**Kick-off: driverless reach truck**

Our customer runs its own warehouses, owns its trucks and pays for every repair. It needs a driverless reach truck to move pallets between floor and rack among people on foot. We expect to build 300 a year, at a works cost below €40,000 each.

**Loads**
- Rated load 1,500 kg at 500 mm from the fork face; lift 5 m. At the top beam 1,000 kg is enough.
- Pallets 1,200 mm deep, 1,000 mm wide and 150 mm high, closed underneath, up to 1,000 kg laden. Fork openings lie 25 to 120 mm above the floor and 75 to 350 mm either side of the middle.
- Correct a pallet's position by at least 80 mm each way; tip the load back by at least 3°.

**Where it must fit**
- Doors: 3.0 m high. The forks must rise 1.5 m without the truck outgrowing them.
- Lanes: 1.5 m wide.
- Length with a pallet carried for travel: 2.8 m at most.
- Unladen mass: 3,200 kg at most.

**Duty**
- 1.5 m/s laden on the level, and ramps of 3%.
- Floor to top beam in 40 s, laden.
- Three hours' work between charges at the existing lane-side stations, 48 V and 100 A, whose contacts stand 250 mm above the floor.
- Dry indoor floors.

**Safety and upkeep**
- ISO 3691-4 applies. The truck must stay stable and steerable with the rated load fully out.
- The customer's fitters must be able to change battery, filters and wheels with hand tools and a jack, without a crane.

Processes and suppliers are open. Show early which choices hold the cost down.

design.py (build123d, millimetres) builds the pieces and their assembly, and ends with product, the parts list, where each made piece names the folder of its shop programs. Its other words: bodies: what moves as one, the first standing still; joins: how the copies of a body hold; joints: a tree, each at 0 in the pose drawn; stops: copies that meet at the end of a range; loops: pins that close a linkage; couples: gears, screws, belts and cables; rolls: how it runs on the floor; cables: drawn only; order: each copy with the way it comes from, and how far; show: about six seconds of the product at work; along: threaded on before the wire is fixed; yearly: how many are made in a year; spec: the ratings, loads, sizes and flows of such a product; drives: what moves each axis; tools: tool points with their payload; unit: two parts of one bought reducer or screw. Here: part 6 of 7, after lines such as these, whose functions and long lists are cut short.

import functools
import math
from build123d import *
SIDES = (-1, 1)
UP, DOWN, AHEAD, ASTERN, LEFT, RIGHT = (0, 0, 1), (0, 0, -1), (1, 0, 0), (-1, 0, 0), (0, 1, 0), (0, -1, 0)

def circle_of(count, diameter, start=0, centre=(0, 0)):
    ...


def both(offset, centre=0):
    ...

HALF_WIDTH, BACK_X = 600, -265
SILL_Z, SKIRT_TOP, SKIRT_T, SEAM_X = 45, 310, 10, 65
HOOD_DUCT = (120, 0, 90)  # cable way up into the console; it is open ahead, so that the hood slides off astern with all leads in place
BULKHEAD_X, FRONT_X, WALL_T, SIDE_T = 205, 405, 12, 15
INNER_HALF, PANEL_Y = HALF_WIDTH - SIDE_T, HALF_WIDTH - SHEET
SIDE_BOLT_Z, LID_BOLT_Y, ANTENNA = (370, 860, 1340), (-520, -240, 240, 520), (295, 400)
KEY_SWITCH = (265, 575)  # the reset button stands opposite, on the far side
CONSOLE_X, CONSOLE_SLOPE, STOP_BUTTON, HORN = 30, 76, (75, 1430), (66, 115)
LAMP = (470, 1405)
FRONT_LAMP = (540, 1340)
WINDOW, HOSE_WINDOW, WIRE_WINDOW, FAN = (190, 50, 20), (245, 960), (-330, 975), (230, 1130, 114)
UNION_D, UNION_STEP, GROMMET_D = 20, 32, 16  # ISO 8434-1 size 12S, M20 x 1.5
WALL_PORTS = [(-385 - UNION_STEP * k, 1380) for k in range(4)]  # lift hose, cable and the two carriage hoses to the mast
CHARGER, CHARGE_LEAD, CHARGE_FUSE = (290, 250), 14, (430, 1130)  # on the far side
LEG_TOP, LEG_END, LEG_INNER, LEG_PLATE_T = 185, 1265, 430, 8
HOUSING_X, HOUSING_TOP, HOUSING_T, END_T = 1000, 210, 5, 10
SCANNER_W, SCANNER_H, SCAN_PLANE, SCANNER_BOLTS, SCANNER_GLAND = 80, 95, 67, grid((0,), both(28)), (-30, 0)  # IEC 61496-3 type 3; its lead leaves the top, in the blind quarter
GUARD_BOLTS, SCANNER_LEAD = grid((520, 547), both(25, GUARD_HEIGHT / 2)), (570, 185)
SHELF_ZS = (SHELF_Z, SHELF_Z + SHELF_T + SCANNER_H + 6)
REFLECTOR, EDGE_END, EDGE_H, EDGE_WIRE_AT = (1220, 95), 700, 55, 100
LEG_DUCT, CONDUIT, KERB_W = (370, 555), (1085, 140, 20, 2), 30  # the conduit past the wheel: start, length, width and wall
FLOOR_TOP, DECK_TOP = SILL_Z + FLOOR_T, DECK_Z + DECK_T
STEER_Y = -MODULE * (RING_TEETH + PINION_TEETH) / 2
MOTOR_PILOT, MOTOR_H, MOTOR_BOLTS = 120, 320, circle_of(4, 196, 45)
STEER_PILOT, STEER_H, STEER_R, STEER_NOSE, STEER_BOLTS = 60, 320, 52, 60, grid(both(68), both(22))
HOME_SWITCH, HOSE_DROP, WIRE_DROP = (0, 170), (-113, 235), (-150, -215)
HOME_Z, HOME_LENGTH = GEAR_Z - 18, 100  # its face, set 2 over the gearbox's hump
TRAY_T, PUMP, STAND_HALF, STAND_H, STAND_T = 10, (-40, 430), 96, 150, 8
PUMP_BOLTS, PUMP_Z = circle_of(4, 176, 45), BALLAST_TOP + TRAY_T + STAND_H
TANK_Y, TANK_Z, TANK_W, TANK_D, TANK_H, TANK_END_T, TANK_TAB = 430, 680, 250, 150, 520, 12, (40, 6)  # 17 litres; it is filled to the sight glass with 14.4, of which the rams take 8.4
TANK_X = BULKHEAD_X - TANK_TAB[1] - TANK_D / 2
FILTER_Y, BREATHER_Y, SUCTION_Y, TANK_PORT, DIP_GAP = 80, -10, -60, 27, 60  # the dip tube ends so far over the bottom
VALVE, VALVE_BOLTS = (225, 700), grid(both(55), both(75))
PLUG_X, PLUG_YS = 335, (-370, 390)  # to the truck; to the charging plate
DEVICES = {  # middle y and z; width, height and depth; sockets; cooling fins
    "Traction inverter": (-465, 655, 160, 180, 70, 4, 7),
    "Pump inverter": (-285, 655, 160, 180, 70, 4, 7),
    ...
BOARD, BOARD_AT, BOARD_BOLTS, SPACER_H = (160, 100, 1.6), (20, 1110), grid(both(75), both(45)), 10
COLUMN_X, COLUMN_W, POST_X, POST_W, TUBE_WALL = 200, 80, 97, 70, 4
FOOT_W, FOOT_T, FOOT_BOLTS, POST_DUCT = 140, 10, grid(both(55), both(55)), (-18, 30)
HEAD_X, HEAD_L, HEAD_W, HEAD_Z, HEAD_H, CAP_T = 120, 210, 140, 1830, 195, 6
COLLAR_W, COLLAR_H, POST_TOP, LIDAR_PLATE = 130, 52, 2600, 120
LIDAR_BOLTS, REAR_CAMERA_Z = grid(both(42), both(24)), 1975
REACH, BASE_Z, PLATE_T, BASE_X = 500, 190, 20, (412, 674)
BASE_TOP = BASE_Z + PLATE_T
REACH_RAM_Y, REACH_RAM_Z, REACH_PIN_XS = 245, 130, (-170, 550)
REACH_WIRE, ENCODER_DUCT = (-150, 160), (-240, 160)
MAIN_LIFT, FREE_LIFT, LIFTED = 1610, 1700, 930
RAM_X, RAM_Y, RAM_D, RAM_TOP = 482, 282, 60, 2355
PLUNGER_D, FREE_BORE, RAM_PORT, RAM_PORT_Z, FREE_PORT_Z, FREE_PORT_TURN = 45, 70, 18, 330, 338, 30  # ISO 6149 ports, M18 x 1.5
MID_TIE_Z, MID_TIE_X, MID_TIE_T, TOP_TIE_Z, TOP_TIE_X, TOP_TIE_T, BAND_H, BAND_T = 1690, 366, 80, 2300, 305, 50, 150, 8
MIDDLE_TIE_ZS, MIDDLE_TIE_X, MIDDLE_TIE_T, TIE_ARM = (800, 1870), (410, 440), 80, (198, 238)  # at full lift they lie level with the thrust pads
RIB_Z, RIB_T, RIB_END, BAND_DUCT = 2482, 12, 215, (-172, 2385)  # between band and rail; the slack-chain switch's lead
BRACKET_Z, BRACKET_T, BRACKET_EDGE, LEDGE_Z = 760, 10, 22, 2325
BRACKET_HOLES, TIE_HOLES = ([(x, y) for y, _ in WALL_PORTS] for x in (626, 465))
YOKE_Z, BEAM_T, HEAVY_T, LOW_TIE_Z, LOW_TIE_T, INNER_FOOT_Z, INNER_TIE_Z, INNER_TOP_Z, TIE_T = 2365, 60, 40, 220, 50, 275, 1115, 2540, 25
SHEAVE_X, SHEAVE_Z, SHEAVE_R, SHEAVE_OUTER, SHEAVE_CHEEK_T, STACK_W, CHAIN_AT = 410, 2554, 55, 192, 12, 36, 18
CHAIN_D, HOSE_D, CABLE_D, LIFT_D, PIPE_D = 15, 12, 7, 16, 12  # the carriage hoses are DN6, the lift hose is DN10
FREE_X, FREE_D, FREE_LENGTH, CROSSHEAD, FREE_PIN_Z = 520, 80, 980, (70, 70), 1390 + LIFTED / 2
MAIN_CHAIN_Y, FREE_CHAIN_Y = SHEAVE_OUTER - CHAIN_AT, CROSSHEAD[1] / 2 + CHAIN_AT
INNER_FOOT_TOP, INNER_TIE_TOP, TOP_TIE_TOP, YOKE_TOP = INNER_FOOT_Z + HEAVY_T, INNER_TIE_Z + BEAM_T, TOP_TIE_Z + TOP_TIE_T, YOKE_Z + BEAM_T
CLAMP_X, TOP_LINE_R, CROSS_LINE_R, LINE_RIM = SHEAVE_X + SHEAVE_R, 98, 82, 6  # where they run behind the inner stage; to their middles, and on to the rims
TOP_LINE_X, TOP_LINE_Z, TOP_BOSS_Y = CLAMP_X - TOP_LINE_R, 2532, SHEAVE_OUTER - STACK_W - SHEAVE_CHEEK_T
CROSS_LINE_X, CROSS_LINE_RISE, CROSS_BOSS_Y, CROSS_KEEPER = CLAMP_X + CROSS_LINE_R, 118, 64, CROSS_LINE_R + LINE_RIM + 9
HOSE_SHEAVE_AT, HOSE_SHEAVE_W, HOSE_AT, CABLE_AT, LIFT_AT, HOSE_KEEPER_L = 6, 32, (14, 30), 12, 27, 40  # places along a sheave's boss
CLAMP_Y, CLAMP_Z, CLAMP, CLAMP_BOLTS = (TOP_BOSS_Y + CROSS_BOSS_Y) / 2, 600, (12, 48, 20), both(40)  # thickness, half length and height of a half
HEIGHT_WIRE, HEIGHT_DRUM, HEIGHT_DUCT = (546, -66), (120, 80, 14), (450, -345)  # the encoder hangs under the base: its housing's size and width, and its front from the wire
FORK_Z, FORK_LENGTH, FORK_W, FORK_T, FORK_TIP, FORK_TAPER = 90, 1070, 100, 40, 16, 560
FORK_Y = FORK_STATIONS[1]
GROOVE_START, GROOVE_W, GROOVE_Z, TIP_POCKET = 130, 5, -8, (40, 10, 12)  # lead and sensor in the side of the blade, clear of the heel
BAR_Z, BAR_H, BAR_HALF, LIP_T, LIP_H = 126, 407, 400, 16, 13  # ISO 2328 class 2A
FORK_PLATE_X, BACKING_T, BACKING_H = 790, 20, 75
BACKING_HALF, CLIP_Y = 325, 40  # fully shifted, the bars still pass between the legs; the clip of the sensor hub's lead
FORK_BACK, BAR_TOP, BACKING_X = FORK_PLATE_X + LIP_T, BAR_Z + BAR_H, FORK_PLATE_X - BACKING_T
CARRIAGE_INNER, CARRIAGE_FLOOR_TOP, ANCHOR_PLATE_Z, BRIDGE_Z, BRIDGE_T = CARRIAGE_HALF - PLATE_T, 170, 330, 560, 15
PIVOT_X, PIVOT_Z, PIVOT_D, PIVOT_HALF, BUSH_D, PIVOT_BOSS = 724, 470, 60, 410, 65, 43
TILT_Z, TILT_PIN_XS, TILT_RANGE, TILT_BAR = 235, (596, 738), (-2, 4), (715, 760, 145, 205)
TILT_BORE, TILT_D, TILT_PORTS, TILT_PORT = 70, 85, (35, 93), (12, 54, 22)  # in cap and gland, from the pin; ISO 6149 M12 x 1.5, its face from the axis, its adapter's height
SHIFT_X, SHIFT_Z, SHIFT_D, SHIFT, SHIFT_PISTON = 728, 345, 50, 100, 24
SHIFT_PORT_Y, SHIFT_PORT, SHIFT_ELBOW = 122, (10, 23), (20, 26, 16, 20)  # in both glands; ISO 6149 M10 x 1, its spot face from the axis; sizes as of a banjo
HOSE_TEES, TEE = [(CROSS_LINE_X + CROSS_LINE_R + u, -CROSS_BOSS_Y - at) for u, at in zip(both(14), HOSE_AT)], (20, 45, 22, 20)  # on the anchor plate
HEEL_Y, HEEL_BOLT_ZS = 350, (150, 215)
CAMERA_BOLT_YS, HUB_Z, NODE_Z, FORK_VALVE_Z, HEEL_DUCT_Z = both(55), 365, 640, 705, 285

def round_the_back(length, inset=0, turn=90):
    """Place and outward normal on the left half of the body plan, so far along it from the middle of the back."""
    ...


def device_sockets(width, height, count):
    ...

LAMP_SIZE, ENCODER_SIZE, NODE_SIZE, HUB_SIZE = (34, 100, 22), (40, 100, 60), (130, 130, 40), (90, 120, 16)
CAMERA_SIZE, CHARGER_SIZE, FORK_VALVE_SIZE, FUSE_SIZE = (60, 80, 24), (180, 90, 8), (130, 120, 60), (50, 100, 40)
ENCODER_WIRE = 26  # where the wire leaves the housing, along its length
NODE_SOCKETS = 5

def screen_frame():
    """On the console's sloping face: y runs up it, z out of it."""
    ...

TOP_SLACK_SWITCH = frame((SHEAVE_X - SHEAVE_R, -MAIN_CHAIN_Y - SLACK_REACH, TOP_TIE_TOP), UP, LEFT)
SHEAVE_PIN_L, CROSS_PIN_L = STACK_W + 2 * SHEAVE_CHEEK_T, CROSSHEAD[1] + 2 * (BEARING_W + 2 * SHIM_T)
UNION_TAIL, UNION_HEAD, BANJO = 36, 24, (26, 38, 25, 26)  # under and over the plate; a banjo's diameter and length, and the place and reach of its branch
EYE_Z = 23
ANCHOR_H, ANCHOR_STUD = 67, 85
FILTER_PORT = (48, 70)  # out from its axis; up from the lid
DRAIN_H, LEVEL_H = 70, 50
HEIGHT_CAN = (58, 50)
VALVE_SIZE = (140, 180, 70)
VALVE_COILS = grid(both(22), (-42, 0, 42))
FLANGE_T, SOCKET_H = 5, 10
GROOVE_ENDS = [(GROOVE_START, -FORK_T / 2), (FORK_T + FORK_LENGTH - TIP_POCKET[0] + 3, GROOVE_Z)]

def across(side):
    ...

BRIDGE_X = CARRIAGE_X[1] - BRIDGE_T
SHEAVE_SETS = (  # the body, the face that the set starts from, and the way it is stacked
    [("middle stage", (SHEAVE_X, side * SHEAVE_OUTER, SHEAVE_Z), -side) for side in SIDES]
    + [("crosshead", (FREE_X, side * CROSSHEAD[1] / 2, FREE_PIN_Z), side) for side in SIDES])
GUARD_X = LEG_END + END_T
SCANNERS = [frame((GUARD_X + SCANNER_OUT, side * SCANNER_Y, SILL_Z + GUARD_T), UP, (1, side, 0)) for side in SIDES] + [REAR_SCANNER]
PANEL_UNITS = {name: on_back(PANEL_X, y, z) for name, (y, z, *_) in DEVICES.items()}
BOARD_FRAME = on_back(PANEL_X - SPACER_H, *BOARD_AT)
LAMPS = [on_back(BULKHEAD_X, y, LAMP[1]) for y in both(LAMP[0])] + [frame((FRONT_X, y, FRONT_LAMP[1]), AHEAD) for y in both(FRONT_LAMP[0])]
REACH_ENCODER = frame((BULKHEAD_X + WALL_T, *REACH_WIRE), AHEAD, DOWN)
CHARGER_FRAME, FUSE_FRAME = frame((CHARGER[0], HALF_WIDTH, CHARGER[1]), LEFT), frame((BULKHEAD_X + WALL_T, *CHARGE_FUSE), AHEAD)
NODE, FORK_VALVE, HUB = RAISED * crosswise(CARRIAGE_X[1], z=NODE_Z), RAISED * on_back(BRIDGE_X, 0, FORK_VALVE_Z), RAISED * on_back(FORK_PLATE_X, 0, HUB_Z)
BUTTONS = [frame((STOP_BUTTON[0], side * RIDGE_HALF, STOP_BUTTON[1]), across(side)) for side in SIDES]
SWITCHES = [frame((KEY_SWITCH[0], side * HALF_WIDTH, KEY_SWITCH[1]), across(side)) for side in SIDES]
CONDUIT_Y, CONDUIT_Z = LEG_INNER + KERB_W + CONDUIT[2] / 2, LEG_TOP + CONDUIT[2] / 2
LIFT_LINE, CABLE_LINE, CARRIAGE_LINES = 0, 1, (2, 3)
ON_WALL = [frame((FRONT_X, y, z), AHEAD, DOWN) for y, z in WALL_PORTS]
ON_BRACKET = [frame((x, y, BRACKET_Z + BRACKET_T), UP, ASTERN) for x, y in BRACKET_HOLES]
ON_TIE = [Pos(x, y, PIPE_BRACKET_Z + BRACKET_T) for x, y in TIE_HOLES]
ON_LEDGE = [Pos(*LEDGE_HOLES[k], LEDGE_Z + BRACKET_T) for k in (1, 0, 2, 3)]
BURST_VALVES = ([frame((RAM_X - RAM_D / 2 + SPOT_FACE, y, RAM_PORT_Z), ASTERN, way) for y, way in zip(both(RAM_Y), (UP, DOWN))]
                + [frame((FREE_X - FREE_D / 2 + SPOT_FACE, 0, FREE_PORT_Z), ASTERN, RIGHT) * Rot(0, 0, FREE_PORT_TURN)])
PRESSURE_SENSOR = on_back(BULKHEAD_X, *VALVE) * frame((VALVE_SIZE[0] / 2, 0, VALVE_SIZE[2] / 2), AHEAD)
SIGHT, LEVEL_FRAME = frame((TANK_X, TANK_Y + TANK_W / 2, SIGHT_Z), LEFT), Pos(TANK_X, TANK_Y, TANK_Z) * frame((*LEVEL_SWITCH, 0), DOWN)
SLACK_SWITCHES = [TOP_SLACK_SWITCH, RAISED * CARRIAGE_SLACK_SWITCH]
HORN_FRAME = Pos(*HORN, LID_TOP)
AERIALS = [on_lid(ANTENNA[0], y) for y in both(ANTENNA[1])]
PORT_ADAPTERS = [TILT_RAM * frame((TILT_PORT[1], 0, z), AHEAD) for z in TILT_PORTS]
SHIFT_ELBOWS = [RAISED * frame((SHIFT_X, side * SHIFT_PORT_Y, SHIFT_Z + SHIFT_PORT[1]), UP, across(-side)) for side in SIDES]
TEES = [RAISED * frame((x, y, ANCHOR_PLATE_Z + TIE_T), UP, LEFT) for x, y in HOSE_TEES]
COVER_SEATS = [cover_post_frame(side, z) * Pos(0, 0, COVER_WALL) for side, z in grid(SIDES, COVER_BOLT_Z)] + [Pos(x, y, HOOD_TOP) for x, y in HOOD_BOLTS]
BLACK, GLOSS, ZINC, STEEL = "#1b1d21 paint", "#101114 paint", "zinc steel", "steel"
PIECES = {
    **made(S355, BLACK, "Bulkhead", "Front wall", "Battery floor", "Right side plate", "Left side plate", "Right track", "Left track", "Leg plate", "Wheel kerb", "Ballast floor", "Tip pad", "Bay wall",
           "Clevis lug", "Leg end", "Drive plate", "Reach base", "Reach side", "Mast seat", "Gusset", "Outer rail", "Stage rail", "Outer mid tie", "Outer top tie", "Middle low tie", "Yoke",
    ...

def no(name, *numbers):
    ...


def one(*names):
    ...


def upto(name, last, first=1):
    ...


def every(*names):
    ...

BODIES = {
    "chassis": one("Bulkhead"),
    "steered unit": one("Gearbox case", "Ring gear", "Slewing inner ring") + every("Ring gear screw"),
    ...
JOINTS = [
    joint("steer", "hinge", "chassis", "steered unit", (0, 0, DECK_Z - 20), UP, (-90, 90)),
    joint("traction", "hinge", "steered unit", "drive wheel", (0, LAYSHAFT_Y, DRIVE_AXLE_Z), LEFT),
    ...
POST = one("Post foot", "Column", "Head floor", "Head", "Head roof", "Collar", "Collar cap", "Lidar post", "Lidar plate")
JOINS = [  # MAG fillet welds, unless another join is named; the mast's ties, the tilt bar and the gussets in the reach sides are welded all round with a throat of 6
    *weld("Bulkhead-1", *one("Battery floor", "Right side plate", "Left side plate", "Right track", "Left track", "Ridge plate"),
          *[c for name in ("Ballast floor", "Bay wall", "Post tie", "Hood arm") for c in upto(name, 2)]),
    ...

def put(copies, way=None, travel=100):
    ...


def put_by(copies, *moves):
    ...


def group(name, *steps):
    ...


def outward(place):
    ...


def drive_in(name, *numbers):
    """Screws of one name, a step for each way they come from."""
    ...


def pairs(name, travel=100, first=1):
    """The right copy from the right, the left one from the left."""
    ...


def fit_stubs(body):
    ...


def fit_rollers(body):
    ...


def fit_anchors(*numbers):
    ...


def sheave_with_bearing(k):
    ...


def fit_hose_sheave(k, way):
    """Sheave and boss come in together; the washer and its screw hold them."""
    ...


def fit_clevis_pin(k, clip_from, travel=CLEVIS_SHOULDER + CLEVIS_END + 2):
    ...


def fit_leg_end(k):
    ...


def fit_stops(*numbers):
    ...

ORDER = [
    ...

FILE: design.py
    put("Steering pinion-1", DOWN, 450), put("End washer-5", DOWN, 450), put("End screw-5", DOWN, 450),
    put_by(one("Traction motor", "Traction rotor", "Traction brake", "Traction encoder"), (0, 0, 120), (-400, 0, 0)),
    put_by(every("Traction motor screw"), (0, 0, 450), (-500, 0, 0)),
    put_by("Roller bed-1", (0, 0, 120), (0, -1200, 0)), *drive_in("Bed screw"), put("Battery-1", RIGHT, 1200), *drive_in("Battery screw"), put(upto("Battery plug", 2), UP, 40),
    put("Front panel-1", AHEAD), *drive_in("Front panel screw"),
    # The mast is built upright on the reach carriage.
    group("mast",
          put("Reach base-1"), put(upto("Reach side", 2) + no("Clevis lug", 3, 4), DOWN), put(["Cross bar-1", *upto("Mast seat", 2)], UP), put(upto("Gusset", 4), UP, 300),
          *fit_stubs("reach"), *fit_rollers("reach"), put("Wire eye-1", DOWN, 30), put("Grommet-11", UP, 30), put("Height encoder-1", DOWN, 40), *drive_in("Height encoder screw"),
          group("outer stage", put("Outer top tie-1"), put("Mast band-1", UP), put(upto("Outer rail", 2), AHEAD, 200), put(upto("Band rib", 2), UP, 160), put(one("Outer mid tie", "Hose ledge"), ASTERN, 250),
                put(one("Hose bracket", "Pipe bracket"), RIGHT), put(["Lift manifold-1", *upto("Bulkhead union", 8), *upto("Feed-through", 3)], UP, 50), put("Grommet-12", AHEAD, 20),
                *fit_anchors(1, 2), put_by("Slack chain switch-1", (25, 0, 0), (0, 0, 280)), *drive_in("Slack switch screw", 1, 2), put(upto("Wing spacer", 2), UP), *drive_in("Wing screw")),
          put("@outer stage", UP, 300), put(upto("Mast shim", 2), AHEAD, 170), *drive_in("Mast screw"), put(no("Mast dowel", 1, 2), RIGHT, 50), put(no("Mast dowel", 3, 4), LEFT, 50),
          put("Right cheek-1", RIGHT, 250), put("Left cheek-1", LEFT, 250), *drive_in("Cheek screw"),
          put(["Main barrel-1", "Main rod-1"], UP, 2400), put(["Main barrel-2", "Main rod-2"], UP, 2400), *drive_in("Ram foot screw"), put(upto("Burst valve", 2), ASTERN, 30),
          group("middle stage", put("Yoke-1"), put(upto("Sheave cheek", 2) + upto("Inner sheave cheek", 2), UP), put(upto("Stage rail", 2), AHEAD),
                put(["Middle low tie-1", *upto("Middle tie", 2), *upto("Mast knee", 2)], ASTERN), *fit_stubs("middle stage"), *fit_rollers("middle stage")),
          put("@middle stage", UP, 2450), *drive_in("Yoke screw"),
          group("inner stage", put("Inner foot-1"), put(no("Stage rail", 3, 4), AHEAD), put(one("Inner mid tie", "Inner top tie") + upto("Clamp lug", 2), ASTERN),
                put(no("Mast knee", 3, 4), ASTERN), put("Ram collar-1", UP),
                *fit_stubs("inner stage"), *fit_rollers("inner stage"), *fit_anchors(3, 4, 5, 6), put(one("Free barrel", "Free rod"), UP, 2400), *drive_in("Free ram screw"),
                put("Burst valve-3", ASTERN, 30)),
          put("@inner stage", UP, 2450), *fit_stops(1, 2),
          put(no("Hose clamp", 1, 2), ASTERN), put(no("Hose clamp", 3, 4), ASTERN), put(upto("Clamp washer", 4), ASTERN), *drive_in("Clamp screw"),
          group("carriage", put("Carriage floor-1"), put(upto("Tilt strap", 2), UP), put("Anchor plate-1", UP), *pairs("Roller plate"), put("Carriage bridge-1", AHEAD), *fit_stubs("carriage"),
                *pairs("Pivot bush", 40), *fit_anchors(7, 8), group("tilt cylinder", put(one("Tilt barrel", "Tilt rod")), put(upto("Port adapter", 2), UP, 20)),
                put("@tilt cylinder", AHEAD, 200), *fit_clevis_pin(3, UP, 170), *fit_rollers("carriage"), put(["Slack chain switch-2", *upto("Hose tee", 2)], UP, 450), *drive_in("Slack switch screw", 3, 4),
                put("Wire eye-2", DOWN, 30), put("Fork valve-1", ASTERN, 150), *drive_in("Fork valve screw"), put("Carriage node-1", AHEAD), *drive_in("Node screw")),
          put("@carriage", UP, 1600), *fit_stops(3, 4),
          *[step for k in (1, 2) for step in (
              sheave_with_bearing(k), put(f"@sheave {k}", UP, 150), put(no("Shim", 2 * k + 1, 10 + k), UP),
              put(f"Sheave pin-{k}", across(SHEAVE_SETS[k - 1][2]), SHEAVE_PIN_L + 2), put(f"End washer-{k}", UP), *drive_in("End screw", k))],
          *fit_hose_sheave(1, UP), *fit_hose_sheave(2, UP), put(upto("Keeper sleeve", 4), UP, 40), *drive_in("Keeper screw"), *drive_in("Rear keeper screw"),
          put("Keeper nut-1", LEFT, 30), put("Keeper nut-2", RIGHT, 30),
          group("crosshead", put("Crosshead-1"), put("Chain keeper-1", UP), put(upto("Crosshead cheek", 2), UP), put("Crosshead pin-1", LEFT, 160), *drive_in("Crosshead set screw", 1),
                *[step for k, side in zip((3, 4), SIDES) for step in (
                    put(f"Shim-{2 * k + 1}", across(side)), sheave_with_bearing(k), put(f"@sheave {k}", across(side)),
                    put(f"End washer-{k}", across(side)), *drive_in("End screw", k), *fit_hose_sheave(k, across(side)))], *drive_in("Crosshead keeper screw")),
          put_by("@crosshead", (0, 0, 120), (400, 0, 0)), *drive_in("Crosshead set screw", 2)),
    put("@mast", AHEAD, 1100), *fit_clevis_pin(2, DOWN), *fit_leg_end(1), *fit_leg_end(2),
    # Tilt frame and side shifter hang on one shaft; a cradle holds them in line while it goes in.
    group("tilt frame", put("Tilt bar-1"), *pairs("Tilt upright"), put("Slide pad-1", AHEAD), *drive_in("Pad screw"),
          put(one("Shift barrel", "Shift rod"), LEFT, 500), *drive_in("Shift barrel screw"), put(upto("Shift elbow", 2), UP, 20)),
    put("@tilt frame", AHEAD, 200), *fit_clevis_pin(4, UP, 230),
    group("side shifter", put("Fork plate-1"), put(one("Backing bar", "Lower backing bar"), ASTERN), put([*upto("Hanger", 2), "Keeper hook-1"], ASTERN, 150), put(no("Pivot bush", 3, 4), RIGHT, 40),
          put("Sensor hub-1", ASTERN), *drive_in("Hub screw"), put("Cable clip-1", UP, 30)),
    put_by("@side shifter", (0, 0, -24), (200, 0, 0)), put("Pivot shaft-1", RIGHT, 850), *drive_in("Pivot set screw"), *drive_in("Shift rod screw"), *pairs("Shift lock nut", 30),
    *pairs("Fork", 280), put(upto("Tip sensor", 2), AHEAD, 50), *drive_in("Fork lock screw"), put(upto("Pallet switch", 2), AHEAD), *drive_in("Pallet switch screw"),
    put("Pallet camera-1", DOWN), *drive_in("Pallet camera screw"),
    group("backrest", put("Backrest bar-1"), put(upto("Backrest slat", 4), UP), put("Backrest bar-2", UP), *pairs("Backrest post")),
    put("@backrest", UP, 200), *drive_in("Backrest screw"),
    # The post is dowelled to the chassis, and the covers close the body round it; with the mast run out, the lid comes off ahead.
    group("tower lid", put("Tower lid-1"), *[step for k, place in enumerate(AERIALS, 1) for step in (put(f"Aerial-{k}", outward(place), 40), put(f"Thin nut-{k + 2}", [-v for v in outward(place)], 40))]),
    put("@tower lid", UP), *drive_in("Lid screw"),
    group("post", put(POST[0]), *[put(copy, UP) for copy in POST[1:]], put("Lidar-1", UP), *drive_in("Lidar screw"), put("Rear camera-1", ASTERN), *drive_in("Rear camera screw")),
    put(upto("Post dowel", 2), UP, 30), put("@post", UP), *drive_in("Post screw"),
    group("rear cover", put("Rear cover-1"), put("Trim strip-1", ASTERN)), put("@rear cover", ASTERN, 400),
    *[put(f"Cover washer-{k}", outward(place), 20) for k, place in enumerate(COVER_SEATS[:6], 1)], *drive_in("Cover screw", *range(1, 7)), put(upto("Signal lamp", 2), ASTERN), *drive_in("Lamp screw", 1, 2, 3, 4),
    *[step for k, side, switch in zip((1, 2), SIDES, one("Key switch", "Reset button")) for step in (
        group(f"side panel {k}", put(f"Side panel-{k}"), put(switch, across(side), 40), put(f"Thin nut-{k}", across(-side), 40)), put(f"@side panel {k}", across(side)))],
    *drive_in("Side panel screw"),
    group("console", put("Console-1"), put("Screen-1", outward(screen_frame()), 60), *drive_in("Screen screw"), *pairs("Stop button", 60), put("Button nut-1", LEFT, 60), put("Button nut-2", RIGHT, 60),
          put("Horn-1", UP, 30), put("Thin nut-5", DOWN, 30)),
    put("@console", ASTERN, 300), *drive_in("Console screw"),
    # The hood goes on last, and comes off alone for the return filter and the filler.
    put("Hood-1", ASTERN, 500), put(upto("Cover washer", 10, 7), UP, 20), *drive_in("Cover screw", *range(7, 11)),
    put("Safety edge-1", ASTERN, 1000), put("Pallet-1", AHEAD, 1100), put("Box-1", UP),
]


# ======================================================================================================================
# Cables, hoses and chains
#
# Rails
#   48 V, 200 A: battery > battery plug > 200 A fuse > main contactor > traction inverter > pump inverter, in 35 mm2; the return runs the same way.
#   48 V, 30 A: pump inverter's terminals > 30 A fuse > steering drive, in 2 x 6 mm2.     48 V, 15 A: fuse tap > converter.
#   48 V, 100 A: charging plate > 125 A fuse > second battery plug; the battery's management, which the key switch wakes, keeps the pads dead until a charger answers.
#   24 V, 20 A: converter > computer, safety controller, network switch, IO board; the safety controller's fused 4 A outlet feeds the carriage node through the mast cable.
#   24 V, 2 x 1 A: network switch > lidar, rear camera, on the spare pairs of their Ethernet leads.
# Loads
#   Traction motor (250 A peak), its brake and encoder: traction inverter.  Pump motor (250 A peak): pump inverter.
#   Steering motor (50 A peak), its brake and encoder: steering drive.  The three drives and the battery share the computer's CAN bus.
#   Lift, lower, reach out, reach in and carriage supply coils (1 A each), fan, and the lamps in two pairs: outputs of the IO board; home switch: its input.
#   Fork valve, cylinder sensors, the carriage's slack-chain switch and sensor hub (camera, pallet switches, tip sensors): carriage node.
#   Screen, aerials, oil level switch (it stops the pump): computer.  Lidar, rear camera, computer and safety controller: network switch.
# Safety controller
#   Inputs, two channels each: three scanners, safety edge, two stop buttons, traction and steering encoders, reach encoder, lift pressure; reset button;
#   and on the mast cable (CANopen Safety, and a pair for the outer stage's slack-chain switch) the height encoder, tilt, side shift and the carriage's slack-chain switch.
#   Outputs: contactor, three torque-off lines, holding valve, horn. The computer sends it the task, and gets status, the carriage's data and the speed allowed.
#   It switches the scanners' fields with speed, steering and reach. From 1.5 m/s the laden truck stops in 1.0 m, delay included, so each field ends 1.2 m beyond what leads:
#   forks first 2.0 m from the leg scanners, which stand 0.8 m behind the pallet's nose; body first 1.35 m from the rear scanner. In turns they take in the flanks.
#   At 0.3 m/s they end 0.3 m beyond the load or the safety edge, move out with the reach, and leave out the pallet being entered.
#   It holds the truck to 0.3 m/s with the forks over 500 mm or the mast out, weighs the load by the lift pressure, and stops lift and reach above the load chart.
#   A slack chain stops the lowering. A stop opens the contactor, the torque-off inputs and the holding valve's coil; traction and steering brakes fall in, and the valve shuts.
# Oil
#   Tank > pump > valve block > return filter > dip tube > tank.  Valve block > reach cylinder; > fork valve > both ends of the tilt and shift cylinders;
#   > lift manifold > a burst valve in the one port at the foot of each ram. The free-lift ram (3,848 mm2, 91 bar at rated load) rises before the two plungers (3,181 mm2, 130 bar).
#   Runs that don't move are steel pipe 12 x 1.5. Pressure hoses are ISO 11237 compact ones; where they flex, on the sheaves and in the reach loop, they keep the wider radii of EN 857.

def lead(d, finish, *corners, bend=0):
    """A cable along straight runs, rounded at each corner (to its fourth number, if it has one). A body's name among the corners holds for those after it."""
    body, way_points, radii = "chassis", [], []
    for corner in corners:
        if isinstance(corner, str):
            body = corner
        else:
            x, y, z, *own = corner
            way_points.append((body, Vector(x, y, z)))
            radii.append(own[0] if own else bend or 3.3 * d)
    ways = [(b - a).normalized() for (_, a), (_, b) in zip(way_points, way_points[1:])]
    through = [(*way_points[0], ways[0])]
    for (body, p), radius, before, after in zip(way_points[1:], radii[1:], ways, ways[1:]):
        back = radius * math.tan(math.radians(before.get_angle(after)) / 2)
        for point, way in ((p - before * back, before), (p + after * back, after)):
            if (point - through[-1][1]).length > 0.5:
                through.append((body, point, way))
    through.append((*way_points[-1], ways[-1]))
    return {"d": d, "finish": finish, "through": [[body, [round(v, 2) for v in p], [round(v, 4) for v in way]] for body, p, way in through]}


RED, WIRE, ORANGE, GREY, HOSE, CHAIN = "red rubber", "black rubber", "orange rubber", "grey rubber", "black rubber", "blackened steel"
POWER_D, SIGNAL_D, POWER_LANE, SIGNAL_LANE, LOW, HIGH = 11, 6, 76, 95, 0, 1
SMALL_HOSE_D = 10
HOSE_BENDS = {SMALL_HOSE_D: 50, HOSE_D: 50, LIFT_D: 65}  # least inside radius at rest, for DN5, DN6 and DN10
PLUG_BACK, WINDOW_Z = PLUG_X - 22, WIRE_WINDOW[1]
BOARD_PLUGS = {"supply": (-55, -38), "can": (-20, -41), "home": (20, -38), **{f"out {k}": (-56 + 16 * k, 36) for k in range(8)}}


def hose(d, *corners):
    return lead(d, HOSE, *corners, bend=HOSE_BENDS[d] + d / 2)


def pipe(*corners):
    return lead(PIPE_D, ZINC, *corners, bend=3 * PIPE_D + 1)


def socket(name, column, row):
    _, _, width, height, depth, count, _ = DEVICES[name]
    return (PANEL_UNITS[name] * Pos(*device_sockets(width, height, count)[2 * column + row], depth + SOCKET_H)).position


def plug(name):
    return (BOARD_FRAME * Pos(*BOARD_PLUGS[name], BOARD[2] + 9)).position


def fuse_socket(row):
    return (FUSE_FRAME * Pos(*device_sockets(*FUSE_SIZE[:2], 2)[2 + row], FUSE_SIZE[2] + SOCKET_H)).position


def to_the_charger(side, z):
    x, y = CHARGER[0] + side * CHARGE_LEAD, INNER_HALF - 34
    return [(x, y, z), (x, y, CHARGER[1]), (x, HALF_WIDTH, CHARGER[1])]


def out(start, lane=SIGNAL_LANE):
    """From a socket straight out to the lane in front of the panel."""
    return [start, (lane, start.Y, start.Z)]


def patch(a, b, d=SIGNAL_D, finish=GREY, lane=SIGNAL_LANE):
    return lead(d, finish, *out(a, lane), *reversed(out(b, lane)))


def into_tower(start, slot, x, lane=SIGNAL_LANE):
    """Through the window in panel and bulkhead, each lead in a slot of its own."""
    y, z = WIRE_WINDOW[0] - 70 + 14 * (slot // 2), WINDOW_Z + (14 if slot % 2 else -14)
    return [*out(start, lane), (lane, y, z), (x, y, z)]


def into_console(start, slot, z):
    x, y = circle_of(6, 44, 0, HOOD_DUCT[:2])[slot]
    return [*out(start), (SIGNAL_LANE, min(start.Y + 40, -70), 1255), (x, y, 1255), (x, y, z)]


def down_the_bay(start, y, z):
    return [*out(start), (SIGNAL_LANE, start.Y, 1010), (WIRE_DROP[0], y, 1010), (WIRE_DROP[0], y, z)]


def raised(*corners):
    return [(x, y, LIFTED + z) for x, y, z in corners]


def over_sheave(x, y, z, r=SHEAVE_R):
    return [(at, y, z + r, r) for at in both(r, x)]


def branch(place, k=0, size=BANJO):
    return (place * Pos(size[3], 0, size[2] + k * size[1])).position


def along(place, z):
    return (place * Pos(0, 0, z)).position


def from_valve(k, y, lane):
    x = BULKHEAD_X - 62
    return [(x, y, VALVE[1] + VALVE_SIZE[1] / 2), (x, y, HOSE_WINDOW[1]), (lane, y, HOSE_WINDOW[1]), (lane, *WALL_PORTS[k]), along(ON_WALL[k], -UNION_TAIL)]


LOOP_Z, U_TURN_Z = 495, CLAMP_Z - 25
MAST_LANE, LOW_LANE, CROSSING_ZS = MIDDLE_TIE_X[0] - 15, MIDDLE_TIE_X[1], (1920, 1950, 1890, 1860)  # behind the moving ties; on the base; the line that goes furthest crosses lowest


def reach_loop(k):
    """The four lines hang side by side, strapped into one band, in a U of radius 98 and 1,210 long; full reach takes up 1,110 of it."""
    start, end = branch(ON_WALL[k]), along(ON_BRACKET[k], -UNION_TAIL)
    return [start, "reach", *[(p.X, p.Y, LOOP_Z, (end.X - start.X) / 2) for p in (start, end)], end]


def from_the_bracket(k):
    (x, y), (lane, _), z = BRACKET_HOLES[k], TIE_HOLES[k], BRACKET_Z + 110
    return ["reach", along(ON_BRACKET[k], UNION_HEAD), (x, y, z), (lane, y, z), along(ON_TIE[k], -UNION_TAIL)]


def from_the_manifold(k, x, y):
    """Astern from branch k, and round the right ram to x, y."""
    start = branch(ON_BRACKET[LIFT_LINE], k)
    return ["reach", start, (RAM_X - 2, start.Y, start.Z), (x, y, start.Z)]


def to_the_ledge(k):
    """From the pipe bracket across the back of the mast, and out under the top tie."""
    (x, y), z, end = TIE_HOLES[k], CROSSING_ZS[k], along(ON_LEDGE[k], -UNION_TAIL)
    return ["reach", along(ON_TIE[k], UNION_HEAD), (x, y, z - x + MAST_LANE), (MAST_LANE, y, z), (MAST_LANE, end.Y, z), (MAST_LANE, end.Y, TOP_TIE_Z - 60), (end.X, end.Y, TOP_TIE_Z - 60), end]


def over_the_top(k, y):
    """From the ledge over the middle stage's sheave at y, and down behind the inner stage."""
    start = along(ON_LEDGE[k], UNION_HEAD)
    return ["reach", start, (start.X, start.Y, start.Z + 25, TOP_LINE_R), (start.X, y, start.Z + 100, TOP_LINE_R), "middle stage", *over_sheave(TOP_LINE_X, y, TOP_LINE_Z, TOP_LINE_R), "inner stage"]


def over_the_crosshead(y, r=CROSS_LINE_R):
    return ["crosshead", *over_sheave(CROSS_LINE_X, y, FREE_PIN_Z + CROSS_LINE_RISE, r)]


def carriage_hose(k, tee):
    """Both turn under the clamps about one centre."""
    down, (x, up), end = TOP_BOSS_Y - HOSE_AT[1 - tee], HOSE_TEES[tee], along(TEES[tee], TEE[1])
    r = (down - up) / 2
    return hose(HOSE_D, *over_the_top(k, down), (CLAMP_X, down, U_TURN_Z - r, r), (CLAMP_X, up, U_TURN_Z - r, r), *over_the_crosshead(up),
                (CROSS_LINE_X + CROSS_LINE_R, up, FREE_PIN_Z + 60, CROSS_LINE_R), "carriage", (x, up, end.Z + 50, CROSS_LINE_R), end)


def to_the_fork_valve(tee):
    start = branch(TEES[tee], size=TEE)
    return pipe("carriage", start, (start.X, start.Y + 38, start.Z), (start.X, start.Y + 38, LIFTED + FORK_VALVE_FOOT))


def carriage_cable():
    down, up, groove, r, x = CABLE_AT - TOP_BOSS_Y, CROSS_BOSS_Y + CABLE_AT, CROSS_BOSS_Y + HOSE_AT[0], CROSS_LINE_R - (HOSE_D - CABLE_D) / 2, CLAMP_X - 15
    turn = [[(CLAMP_X, y, CLAMP_Z - 10), (x, y, U_TURN_Z - 20), (x, y, U_TURN_Z - 90, 60)] for y in (down, up)]
    return lead(CABLE_D, GREY, *over_the_top(CABLE_LINE, down), *turn[0], *reversed(turn[1]), (CLAMP_X, up, CLAMP_Z + 60), (CROSS_LINE_X - r, groove, INNER_TIE_Z), *over_the_crosshead(groove, r),
                "carriage", *raised((CROSS_LINE_X + r, groove, 515), (702, groove, 515), (702, 56, 560), (702, 56, NODE_Z - NODE_SIZE[1] / 2 + 16)))


def free_ram_hose():
    y, end = LIFT_AT - TOP_BOSS_Y, branch(BURST_VALVES[2])
    return hose(LIFT_D, *over_the_top(LIFT_LINE, y), (CLAMP_X, y, end.Z + (end.Y - y) * math.tan(math.radians(FREE_PORT_TURN)), TOP_LINE_R), end)


def scanner_gland(k):
    return (SCANNERS[k] * Pos(*SCANNER_GLAND, SCANNER_H)).position


def scanner_lead(k, side):
    """Inside the leg, through the conduit over the track, and down through the guard into the scanner."""
    y, z, (hole_y, over), end = CONDUIT_Y, CONDUIT_Z, SCANNER_LEAD, scanner_gland(k)
    way = [(BY_THE_WALL, LEG_DUCT[1], 985), (BY_THE_WALL, LEG_DUCT[1], 290), (*LEG_DUCT, 240), (*LEG_DUCT, z - 36), (HOUSING_X + 42, y + 30, z - 36), (HOUSING_X + 42, y + 30, z), (HOUSING_X + 60, y, z),
           (LEG_END - 22, y, z), (LEG_END - 22, hole_y, over), (GUARD_X + 8, hole_y, over)]
    return lead(5, "yellow rubber", *into_tower(socket("Safety controller", 4 + k, LOW), 12 + 2 * k, BY_THE_WALL), *[(u, side * v, w) for u, v, w in way], (end.X, end.Y, over), end)


def edge_lead():
    z, (inside, end) = SILL_Z + EDGE_H / 3, [round_the_back(EDGE_WIRE_AT, inset)[0] for inset in (40, 0)]
    return lead(5, "yellow rubber", *down_the_bay(socket("Safety controller", 4, HIGH), WIRE_DROP[1] + 20, z), (inside.X, -inside.Y, z), (end.X, -end.Y, z))


def height_lead():
    """Up through the base, and under the hose bracket to the branch socket of its feed-through."""
    (size, width, front), end = HEIGHT_DRUM, along(ON_BRACKET[CABLE_LINE], 10 - UNION_TAIL) + (UNION_D / 2, 0, 0)
    x, y, z = HEIGHT_WIRE[0] + front - size / 2, HEIGHT_WIRE[1] - width / 2 - HEIGHT_CAN[1], BASE_Z - size / 2
    return lead(5, "yellow rubber", "reach", (x, y, z), (x, y - 40, z), (*HEIGHT_DUCT, z), (*HEIGHT_DUCT, end.Z), (end.X + 24, HEIGHT_DUCT[1], end.Z), end + (24, 0, 0), end)

def top_slack_lead():
    start, end, (y, z) = (TOP_SLACK_SWITCH * Pos(0, 12, BAND_DUCT[1] - TOP_TIE_TOP)).position, along(ON_LEDGE[CABLE_LINE], 16) - (0, UNION_D / 2, 0), BAND_DUCT
    return lead(4, "yellow rubber", "reach", start, (start.X - 14, start.Y, z), (start.X - 14, y, z), (end.X, y, z), (end.X, y, end.Z), end)


def tip_lead(side):
    """Out of the groove before the heel, up beside the shank, and through the fork plate to the hub."""
    y, x, (heel, tip) = side * FORK_Y - FORK_W / 2 + GROOVE_W / 2, FORK_BACK + 20, GROOVE_ENDS
    through = [(x, y - 9, 330), (HUB_X, y - 9, 330)] if side > 0 else [(x, y - 9, HEEL_DUCT_Z + 4), (x, -HEEL_Y, HEEL_DUCT_Z + 4), (HUB_X, -HEEL_Y, HEEL_DUCT_Z + 4), (HUB_X, -FORK_Y, HEEL_DUCT_Z + 4)]
    return lead(3, WIRE, "forks", *raised((FORK_BACK + tip[0], y, FORK_Z + tip[1]), (FORK_BACK + heel[0] + 30, y, FORK_Z + heel[1]), (FORK_BACK + heel[0], y - 9, FORK_Z + heel[1]), (x, y - 9, FORK_Z + heel[1]),
                                          *through, (HUB_X, side * 80, HUB_Z + 8), (HUB_X, side * HUB_SIZE[0] / 2, HUB_Z + 8)))


def node_socket(column, row):
    return (NODE * Pos(*device_sockets(*NODE_SIZE[:2], NODE_SOCKETS)[2 * column + row], NODE_SIZE[2] + SOCKET_H)).position


def from_node(column, x, y=None):
    """Down from the node's lower row, and astern under it, over the pivot shaft."""
    start, z = node_socket(column, LOW), LIFTED + BRIDGE_Z - 15
    return ["carriage", start, (start.X + 17, start.Y, start.Z), (start.X + 17, start.Y, z), (x, y or start.Y, z)]


def hub_lead():
    """A loop of radius 37 lies on its side over the fork plate, and rolls with the side shift; from the clip the lead drops in the middle, clear of the pivot's bosses."""
    start, x, r, clip_x, clip_z = node_socket(NODE_SOCKETS - 1, HIGH), BACKING_X - 5, 37, BACKING_X + BACKING_T / 2, BAR_TOP - LIP_H + EYE_Z
    low = start.Z - 2 * r
    return lead(5, GREY, "carriage", start, (x, start.Y, start.Z), (x, 270, start.Z, r), (x, 270, low, r), "forks", (x, CLIP_Y + 65, low),
                *raised((clip_x, CLIP_Y + 20, clip_z), (clip_x, CLIP_Y - 20, clip_z), (x, 0, clip_z), (x, 0, 435), (HUB_X, 85, 428), (HUB_X, 85, HUB_Z + 25), (HUB_X, HUB_SIZE[0] / 2, HUB_Z + 25)))


VALVE_FOOT_Z, FORK_VALVE_FOOT = VALVE[1] - VALVE_SIZE[1] / 2, FORK_VALVE_Z - FORK_VALVE_SIZE[1] / 2 + 16
PUMP_PORT_Z, HUB_X, BEHIND_SHAFT, VALVE_ROW = PUMP_Z - 75, FORK_PLATE_X - 8, PIVOT_X - PIVOT_D / 2 - 8, BRIDGE_X - 10
BY_THE_WALL = FRONT_X - WALL_T - 3  # clear of the battery, which rolls out sideways

POWER = [
    lead(POWER_D, RED, (PLUG_BACK, y := PLUG_YS[0] - 20, WINDOW_Z), (POWER_LANE, y, WINDOW_Z), *reversed(out(socket("Main fuse", 0, HIGH), POWER_LANE))),
    lead(POWER_D, WIRE, (PLUG_BACK, y := PLUG_YS[0] + 20, WINDOW_Z), (62, y, WINDOW_Z), *reversed(out(socket("Traction inverter", 1, HIGH), 62))),
    patch(socket("Main fuse", 0, LOW), socket("Main contactor", 0, LOW), POWER_D, RED, POWER_LANE),
    patch(socket("Main contactor", 1, LOW), socket("Traction inverter", 0, HIGH), POWER_D, RED, POWER_LANE),
    patch(socket("Traction inverter", 0, HIGH), socket("Pump inverter", 0, HIGH), POWER_D, RED, POWER_LANE),
    patch(socket("Traction inverter", 1, HIGH), socket("Pump inverter", 1, HIGH), POWER_D, WIRE, 62),
    patch(socket("Pump inverter", 2, HIGH), socket("Steering fuse", 1, HIGH), 8, WIRE, 88),
    patch(socket("Steering fuse", 0, HIGH), socket("Steering drive", 0, HIGH), 8, WIRE, 88),
    patch(socket("Main fuse", 1, HIGH), socket("Converter", 0, HIGH), 5, RED),
    patch(socket("Pump inverter", 1, HIGH), socket("Converter", 0, LOW), 5, WIRE),
    *[lead(POWER_D, ORANGE, *out(socket("Traction inverter", k, LOW), 80), (80, -105, DECK_TOP + 182 + 18 * k), (40, -105, DECK_TOP + 182 + 18 * k)) for k in range(3)],
    *[lead(POWER_D, ORANGE, *out(p := socket("Pump inverter", k, LOW), 62), (62, p.Y, 1015), (PUMP[0] + 20 - 20 * k, PUMP[1], 1015), (PUMP[0] + 20 - 20 * k, PUMP[1], PUMP_Z + 330)) for k in range(3)],
    lead(8, ORANGE, *out(socket("Steering drive", 0, LOW), 88), (88, STEER_Y, DECK_TOP + 220), (42, STEER_Y, DECK_TOP + 220)),
    lead(9, RED, (x := PLUG_X - 10, PLUG_YS[1] + 42, WINDOW_Z), (x, 480, WINDOW_Z), *reversed(out(fuse_socket(LOW), x))),
    lead(9, RED, *out(p := fuse_socket(HIGH), PLUG_X - 10), *to_the_charger(-1, p.Z)),
    lead(9, WIRE, (x := PLUG_X + 10, PLUG_YS[1] + 42, WINDOW_Z), (x, 490, WINDOW_Z), *to_the_charger(1, WINDOW_Z)),
]
SIGNALS = [
    patch(socket("Converter", 1, HIGH), socket("Computer", 0, LOW)),
    patch(socket("Converter", 2, HIGH), socket("Safety controller", 0, LOW)),
    patch(socket("Converter", 1, LOW), socket("Network switch", 0, LOW)),
    patch(socket("Converter", 2, LOW), plug("supply")),
    patch(socket("Computer", 0, HIGH), socket("Network switch", 1, LOW)),
    patch(socket("Computer", 1, HIGH), plug("can")),
    patch(socket("Computer", 1, LOW), socket("Traction inverter", 2, HIGH)),
    patch(socket("Traction inverter", 2, HIGH), socket("Pump inverter", 3, HIGH)),
    patch(socket("Pump inverter", 3, HIGH), socket("Steering drive", 1, LOW)),
    patch(socket("Safety controller", 1, LOW), socket("Main contactor", 0, HIGH)),
    patch(socket("Safety controller", 2, LOW), socket("Traction inverter", 3, HIGH)),
    patch(socket("Safety controller", 2, LOW), socket("Pump inverter", 3, LOW)),
    patch(socket("Safety controller", 3, LOW), socket("Steering drive", 1, HIGH)),
    patch(socket("Safety controller", 8, HIGH), socket("Computer", 5, HIGH)),
    patch(socket("Safety controller", 9, HIGH), socket("Network switch", 2, HIGH)),
    *[lead(5, "yellow rubber", *out(p := socket("Safety controller", 6 + k, LOW)), (SIGNAL_LANE, p.Y, 990), (0, y, 990), (0, y, DECK_TOP + z)) for k, (y, z) in enumerate(((0, MOTOR_H + 90), (STEER_Y, STEER_H)))],
    lead(5, "yellow rubber", *out(socket("Safety controller", 9, LOW)), (SIGNAL_LANE, (p := along(PRESSURE_SENSOR, 100)).Y, p.Z), p, along(PRESSURE_SENSOR, 60)),
    lead(4, WIRE, *into_console(socket("Safety controller", 7, HIGH), 1, 1400), along(HORN_FRAME, -70), along(HORN_FRAME, -14)),
    lead(SIGNAL_D, GREY, *out(socket("Steering drive", 2, LOW)), (SIGNAL_LANE, STEER_Y, z := DECK_TOP + STEER_H - 18), (34, STEER_Y, z)),
    *[lead(SIGNAL_D, GREY, *out(socket("Traction inverter", 3, LOW), 90), (90, -130, z), (0, -130, z), (0, -r, z)) for r, z in ((75, DECK_TOP + MOTOR_H + 30), (30, DECK_TOP + MOTOR_H + 75))],
    lead(SIGNAL_D, GREY, *into_tower(socket("Computer", 2, LOW), 4, PLUG_BACK)),
    *[lead(5, GREY, *out(start, 62), (62, start.Y, 1000), (62, VALVE[0] - u, 960), (62, VALVE[0] - u, VALVE[1] + v), (BULKHEAD_X - VALVE_SIZE[2] - 45, VALVE[0] - u, VALVE[1] + v))
      for start, (u, v) in zip([*(plug(f"out {k}") for k in range(5)), socket("Safety controller", 3, HIGH)], VALVE_COILS)],
    lead(4, GREY, along(SWITCHES[0], -30), (KEY_SWITCH[0], -550, KEY_SWITCH[1]), (KEY_SWITCH[0], -550, 960), (PLUG_X, -450, 960), (PLUG_X, PLUG_YS[0] - 42, 960)),
    lead(4, GREY, *into_tower(socket("Safety controller", 0, HIGH), 17, 240), (240, 545, 995), (KEY_SWITCH[0], 545, KEY_SWITCH[1] + 60), (KEY_SWITCH[0], 545, KEY_SWITCH[1]), along(SWITCHES[1], -30)),
    lead(4, WIRE, *out(plug("out 6"), 140), (140, FAN[0], FAN[1]), (BULKHEAD_X - 24, FAN[0], FAN[1])),
    *[lead(5, GREY, *into_tower(plug(f"out {7 - 2 * k}"), 19 + 2 * k, 250), (250, y, 1300), (250, y, LAMP[1]), (BULKHEAD_X, y, LAMP[1])) for k, y in enumerate(both(LAMP[0]))],
    *[lead(4, GREY, (BULKHEAD_X, side * (LAMP[0] + 5), LAMP[1]), (235, side * (LAMP[0] + 5), LAMP[1]), (235, side * FRONT_LAMP[0], FRONT_LAMP[1]), along(lamp, 0)) for side, lamp in zip(SIDES, LAMPS[2:])],
    lead(5, GREY, *out(plug("home"), 110), (110, 120, 900), (HOME_SWITCH[0], HOME_SWITCH[1], 900), (*HOME_SWITCH, HOME_Z + HOME_LENGTH)),
    *[lead(4, WIRE, *into_tower(socket("Computer", 3 + k, LOW), 1 + 2 * k, ANTENNA[0] - 30), along(place, -60), along(place, -14)) for k, place in enumerate(AERIALS)],
    *[scanner_lead(k, side) for k, side in enumerate(SIDES)],
    lead(5, "yellow rubber", *down_the_bay(socket("Safety controller", 5, HIGH), WIRE_DROP[1] + 10, z := SHELF_ZS[1] + 45), ((p := scanner_gland(2)).X, -120, z), (p.X, p.Y, z), p),
    edge_lead(),
    lead(4, GREY, *out(p := socket("Computer", 3, HIGH)), (SIGNAL_LANE, p.Y, 1030), (30, 300, 1030), (30, 300, (p := along(LEVEL_FRAME, LEVEL_H + 25)).Z), p, along(LEVEL_FRAME, LEVEL_H)),
    lead(5, "yellow rubber", *down_the_bay(socket("Safety controller", 8, LOW), WIRE_DROP[1] - 10, REACH_WIRE[1]), (-100, *ENCODER_DUCT), (250, *ENCODER_DUCT),
         (250, REACH_WIRE[0] - ENCODER_SIZE[1] / 2 + 16, REACH_WIRE[1])),
    *[lead(5, "yellow rubber", *into_console(socket("Safety controller", 1 + k, HIGH), 4 - 2 * k, STOP_BUTTON[1]), (STOP_BUTTON[0], side * 70, STOP_BUTTON[1]), along(b, -45))
      for k, (side, b) in enumerate(zip(SIDES, BUTTONS))],
    lead(SIGNAL_D, GREY, *into_console(socket("Computer", 2, HIGH), 3, 1385), along(screen_frame(), -70), along(screen_frame(), -30)),
    *[lead(SIGNAL_D, GREY, *into_console(socket("Network switch", k, HIGH), k - 1, 1400), (x := COLUMN_X + POST_DUCT[0], y, 1500), (x, y, HEAD_Z + 50), *end)
      for k, (y, end) in enumerate(((-6, [(POST_X, 0, HEAD_Z + 140), (POST_X, 0, POST_TOP + CAP_T)]), (6, [(POST_X, 0, REAR_CAMERA_Z), (HEAD_X - HEAD_L / 2, 0, REAR_CAMERA_Z)])))],
    lead(CABLE_D, GREY, *into_tower(socket("Safety controller", 6, HIGH), 5, 245, 88), (245, *WALL_PORTS[CABLE_LINE]), along(ON_WALL[CABLE_LINE], -UNION_TAIL)),
    *[lead(CABLE_D, GREY, *run(CABLE_LINE)) for run in (reach_loop, from_the_bracket, to_the_ledge)], carriage_cable(), height_lead(), top_slack_lead(),
    lead(5, GREY, *from_node(0, VALVE_ROW), *raised((VALVE_ROW, node_socket(0, LOW).Y, FORK_VALVE_FOOT))),
    lead(5, GREY, *from_node(1, BEHIND_SHAFT), *raised((BEHIND_SHAFT, y := node_socket(1, LOW).Y, 400)), "tilt barrel", *raised((BEHIND_SHAFT, y, TILT_Z + math.sqrt(TILT_D ** 2 / 4 - y ** 2)))),
    lead(5, GREY, *from_node(3, BEHIND_SHAFT), *raised((BEHIND_SHAFT, 22, 410)), "tilt frame", *raised((SHIFT_X, 22, 410), (SHIFT_X, 22, SHIFT_Z + SHIFT_D / 2))),
    lead(5, "yellow rubber", *from_node(4, (p := (SLACK_SWITCHES[1] * Pos(-10, 9, 70)).position).X), p),
    hub_lead(),
    lead(4, WIRE, "forks", *raised((HUB_X, HUB_SIZE[0] / 2, HUB_Z - 25), (HUB_X, 100, HUB_Z - 25), (FORK_BACK + 6, 100, HUB_Z - 25), (FORK_BACK + 6, 100, BAR_Z - 18), (FORK_PLATE_X, 70, BAR_Z - 18))),
    *[lead(4, WIRE, "forks", *raised((HUB_X, side * HUB_SIZE[0] / 2, HUB_Z - 8), (HUB_X, side * 120, HUB_Z - 8), (HUB_X, side * 220, HEEL_DUCT_Z - 2), (HUB_X, side * HEEL_Y, HEEL_DUCT_Z - 2),
                                     (FORK_BACK + 32, side * HEEL_Y, HEEL_DUCT_Z - 2), (FORK_BACK + 32, side * HEEL_Y, 235))) for side in SIDES],
    *[tip_lead(side) for side in SIDES],
]
HOSES = [
    lead(26, HOSE, (TANK_X, TANK_Y + SUCTION_Y, TANK_Z - 25), (TANK_X, TANK_Y + SUCTION_Y, PUMP_PORT_Z), (PUMP[0] + 50, PUMP[1], PUMP_PORT_Z)),
    hose(LIFT_D, (PUMP[0] - 50, PUMP[1], PUMP_PORT_Z), (-165, PUMP[1], PUMP_PORT_Z), (-165, 275, PUMP_PORT_Z), (170, 275, 528), (170, 275, VALVE_FOOT_Z)),
    lead(19, HOSE, (150, 280, VALVE[1] + VALVE_SIZE[1] / 2), (150, 280, z := TANK_Z + TANK_H + FILTER_PORT[1]), (TANK_X, TANK_Y + FILTER_Y - FILTER_PORT[0], z)),
    *[hose(SMALL_HOSE_D, (150, y - 30, VALVE_FOOT_Z), (150, y - 30, 535), (HOSE_DROP[0], y, 535), (HOSE_DROP[0], y, REACH_RAM_Z + 48)) for y in both(10, REACH_RAM_Y)],
    *[line for tee, k in enumerate(CARRIAGE_LINES) for line in (
        pipe(*from_valve(k, VALVE[0] + 50 - 25 * k, 333 - 18 * k)), hose(HOSE_D, *reach_loop(k)), pipe(*from_the_bracket(k)), pipe(*to_the_ledge(k)), carriage_hose(k, tee), to_the_fork_valve(tee))],
    pipe(*from_valve(LIFT_LINE, VALVE[0] + 25, 315)), hose(LIFT_D, *reach_loop(LIFT_LINE)),
    pipe(*from_the_manifold(1, (p := branch(BURST_VALVES[0])).X, p.Y), p),
    pipe(*from_the_manifold(0, LOW_LANE, y := -RAM_Y - 40), (LOW_LANE, y, BASE_TOP + 10), (LOW_LANE, RAM_Y, BASE_TOP + 10), branch(BURST_VALVES[1])),
    pipe("reach", p := branch(ON_BRACKET[LIFT_LINE], 2), (*TIE_HOLES[LIFT_LINE], p.Z), along(ON_TIE[LIFT_LINE], -UNION_TAIL)), pipe(*to_the_ledge(LIFT_LINE)), free_ram_hose(),
    hose(SMALL_HOSE_D, "tilt barrel", p := along(PORT_ADAPTERS[0], TILT_PORT[2]), "carriage", (p.X, 0, LIFTED + FORK_VALVE_FOOT)),
    hose(SMALL_HOSE_D, "tilt barrel", p := along(PORT_ADAPTERS[1], TILT_PORT[2]), p + (0, 0, 40), "carriage", *raised((VALVE_ROW, 0, 450), (VALVE_ROW, 0, FORK_VALVE_FOOT))),
    *[hose(SMALL_HOSE_D, "tilt frame", p := branch(elbow, size=SHIFT_ELBOW), (p.X, side * 44, p.Z), "carriage", *raised((VALVE_ROW, side * 33, 480), (VALVE_ROW, side * 33, FORK_VALVE_FOOT)))
      for side, elbow in zip(SIDES, SHIFT_ELBOWS)],
]
CHAINS = [  # ISO 4347 leaf chain BL534, drawn round
    *[lead(CHAIN_D, CHAIN, "reach", (SHEAVE_X - SHEAVE_R, y, TOP_TIE_TOP + ANCHOR_H), "middle stage", *over_sheave(SHEAVE_X, y, SHEAVE_Z),
           "inner stage", (SHEAVE_X + SHEAVE_R, y, INNER_FOOT_TOP + ANCHOR_H)) for y in both(MAIN_CHAIN_Y)],
    *[lead(CHAIN_D, CHAIN, "inner stage", (FREE_X - SHEAVE_R, y, INNER_TIE_TOP + ANCHOR_H), "crosshead", *over_sheave(FREE_X, y, FREE_PIN_Z),
           "carriage", (FREE_X + SHEAVE_R, y, LIFTED + ANCHOR_PLATE_Z + TIE_T + ANCHOR_H)) for y in both(FREE_CHAIN_Y)],
]
DRAW_WIRES = [
    lead(1, STEEL, (REACH_ENCODER * Pos(0, ENCODER_WIRE, ENCODER_SIZE[2])).position, "reach", (BASE_X[0] + 18, REACH_WIRE[0] + ENCODER_WIRE, BASE_Z - 30)),
    lead(1, STEEL, "reach", (*HEIGHT_WIRE, BASE_TOP + 4), "carriage", (*HEIGHT_WIRE, LIFTED + ANCHOR_PLATE_Z - 30)),
]
CABLES = POWER + SIGNALS + HOSES + CHAINS + DRAW_WIRES


ROLLER_TRACKS = [(name, rail) for name, pair in (("reach", one("Right track", "Left track")), ("main lift", upto("Outer rail", 2)), ("inner lift", upto("Stage rail", 2)), ("free lift", no("Stage rail", 3, 4)))
                 for rail in pair for _ in range(2)]
RELIEF, PAYLOAD, LOAD_X = 16, 1500, FORK_BACK + FORK_T + 500  # MPa; kg; the load centre


def thrust(bore_d, rod_d=0):
    return round(RELIEF * math.pi * (bore_d ** 2 - rod_d ** 2) / 4, -2)


def drive(name, by, rated, peak, speed, **more):
    return {"joint": name, "by": by, "rated": rated, "peak": peak, "speed": speed, "brake": True, **more}


def ram(name, by, force, speed):
    """Rated at nine tenths of the relief pressure."""
    return drive(name, by, 0.9 * force, force, speed)


product = {
    "name": "Autonomous reach truck",
    "yearly": 300,
    "pieces": PIECES,
    "bodies": BODIES,
    "joins": JOINS,
    "joints": JOINTS,
    "stops": [{"joint": j["name"], "at": end, "between": between} for j in JOINTS if "range" in j for end in j["range"] if (between := {
        "reach": one("Reach rod", "Reach barrel"), "main lift": one("Main rod", "Main barrel"), "free ram": one("Free rod", "Free barrel"), "side shift": one("Shift rod", "Shift barrel")}.get(j["name"]))],
    "loops": [{"between": ["tilt rod", "tilt frame"], "at": [TILT_PIN_XS[1], 0, LIFTED + TILT_Z], "axis": list(LEFT)}],
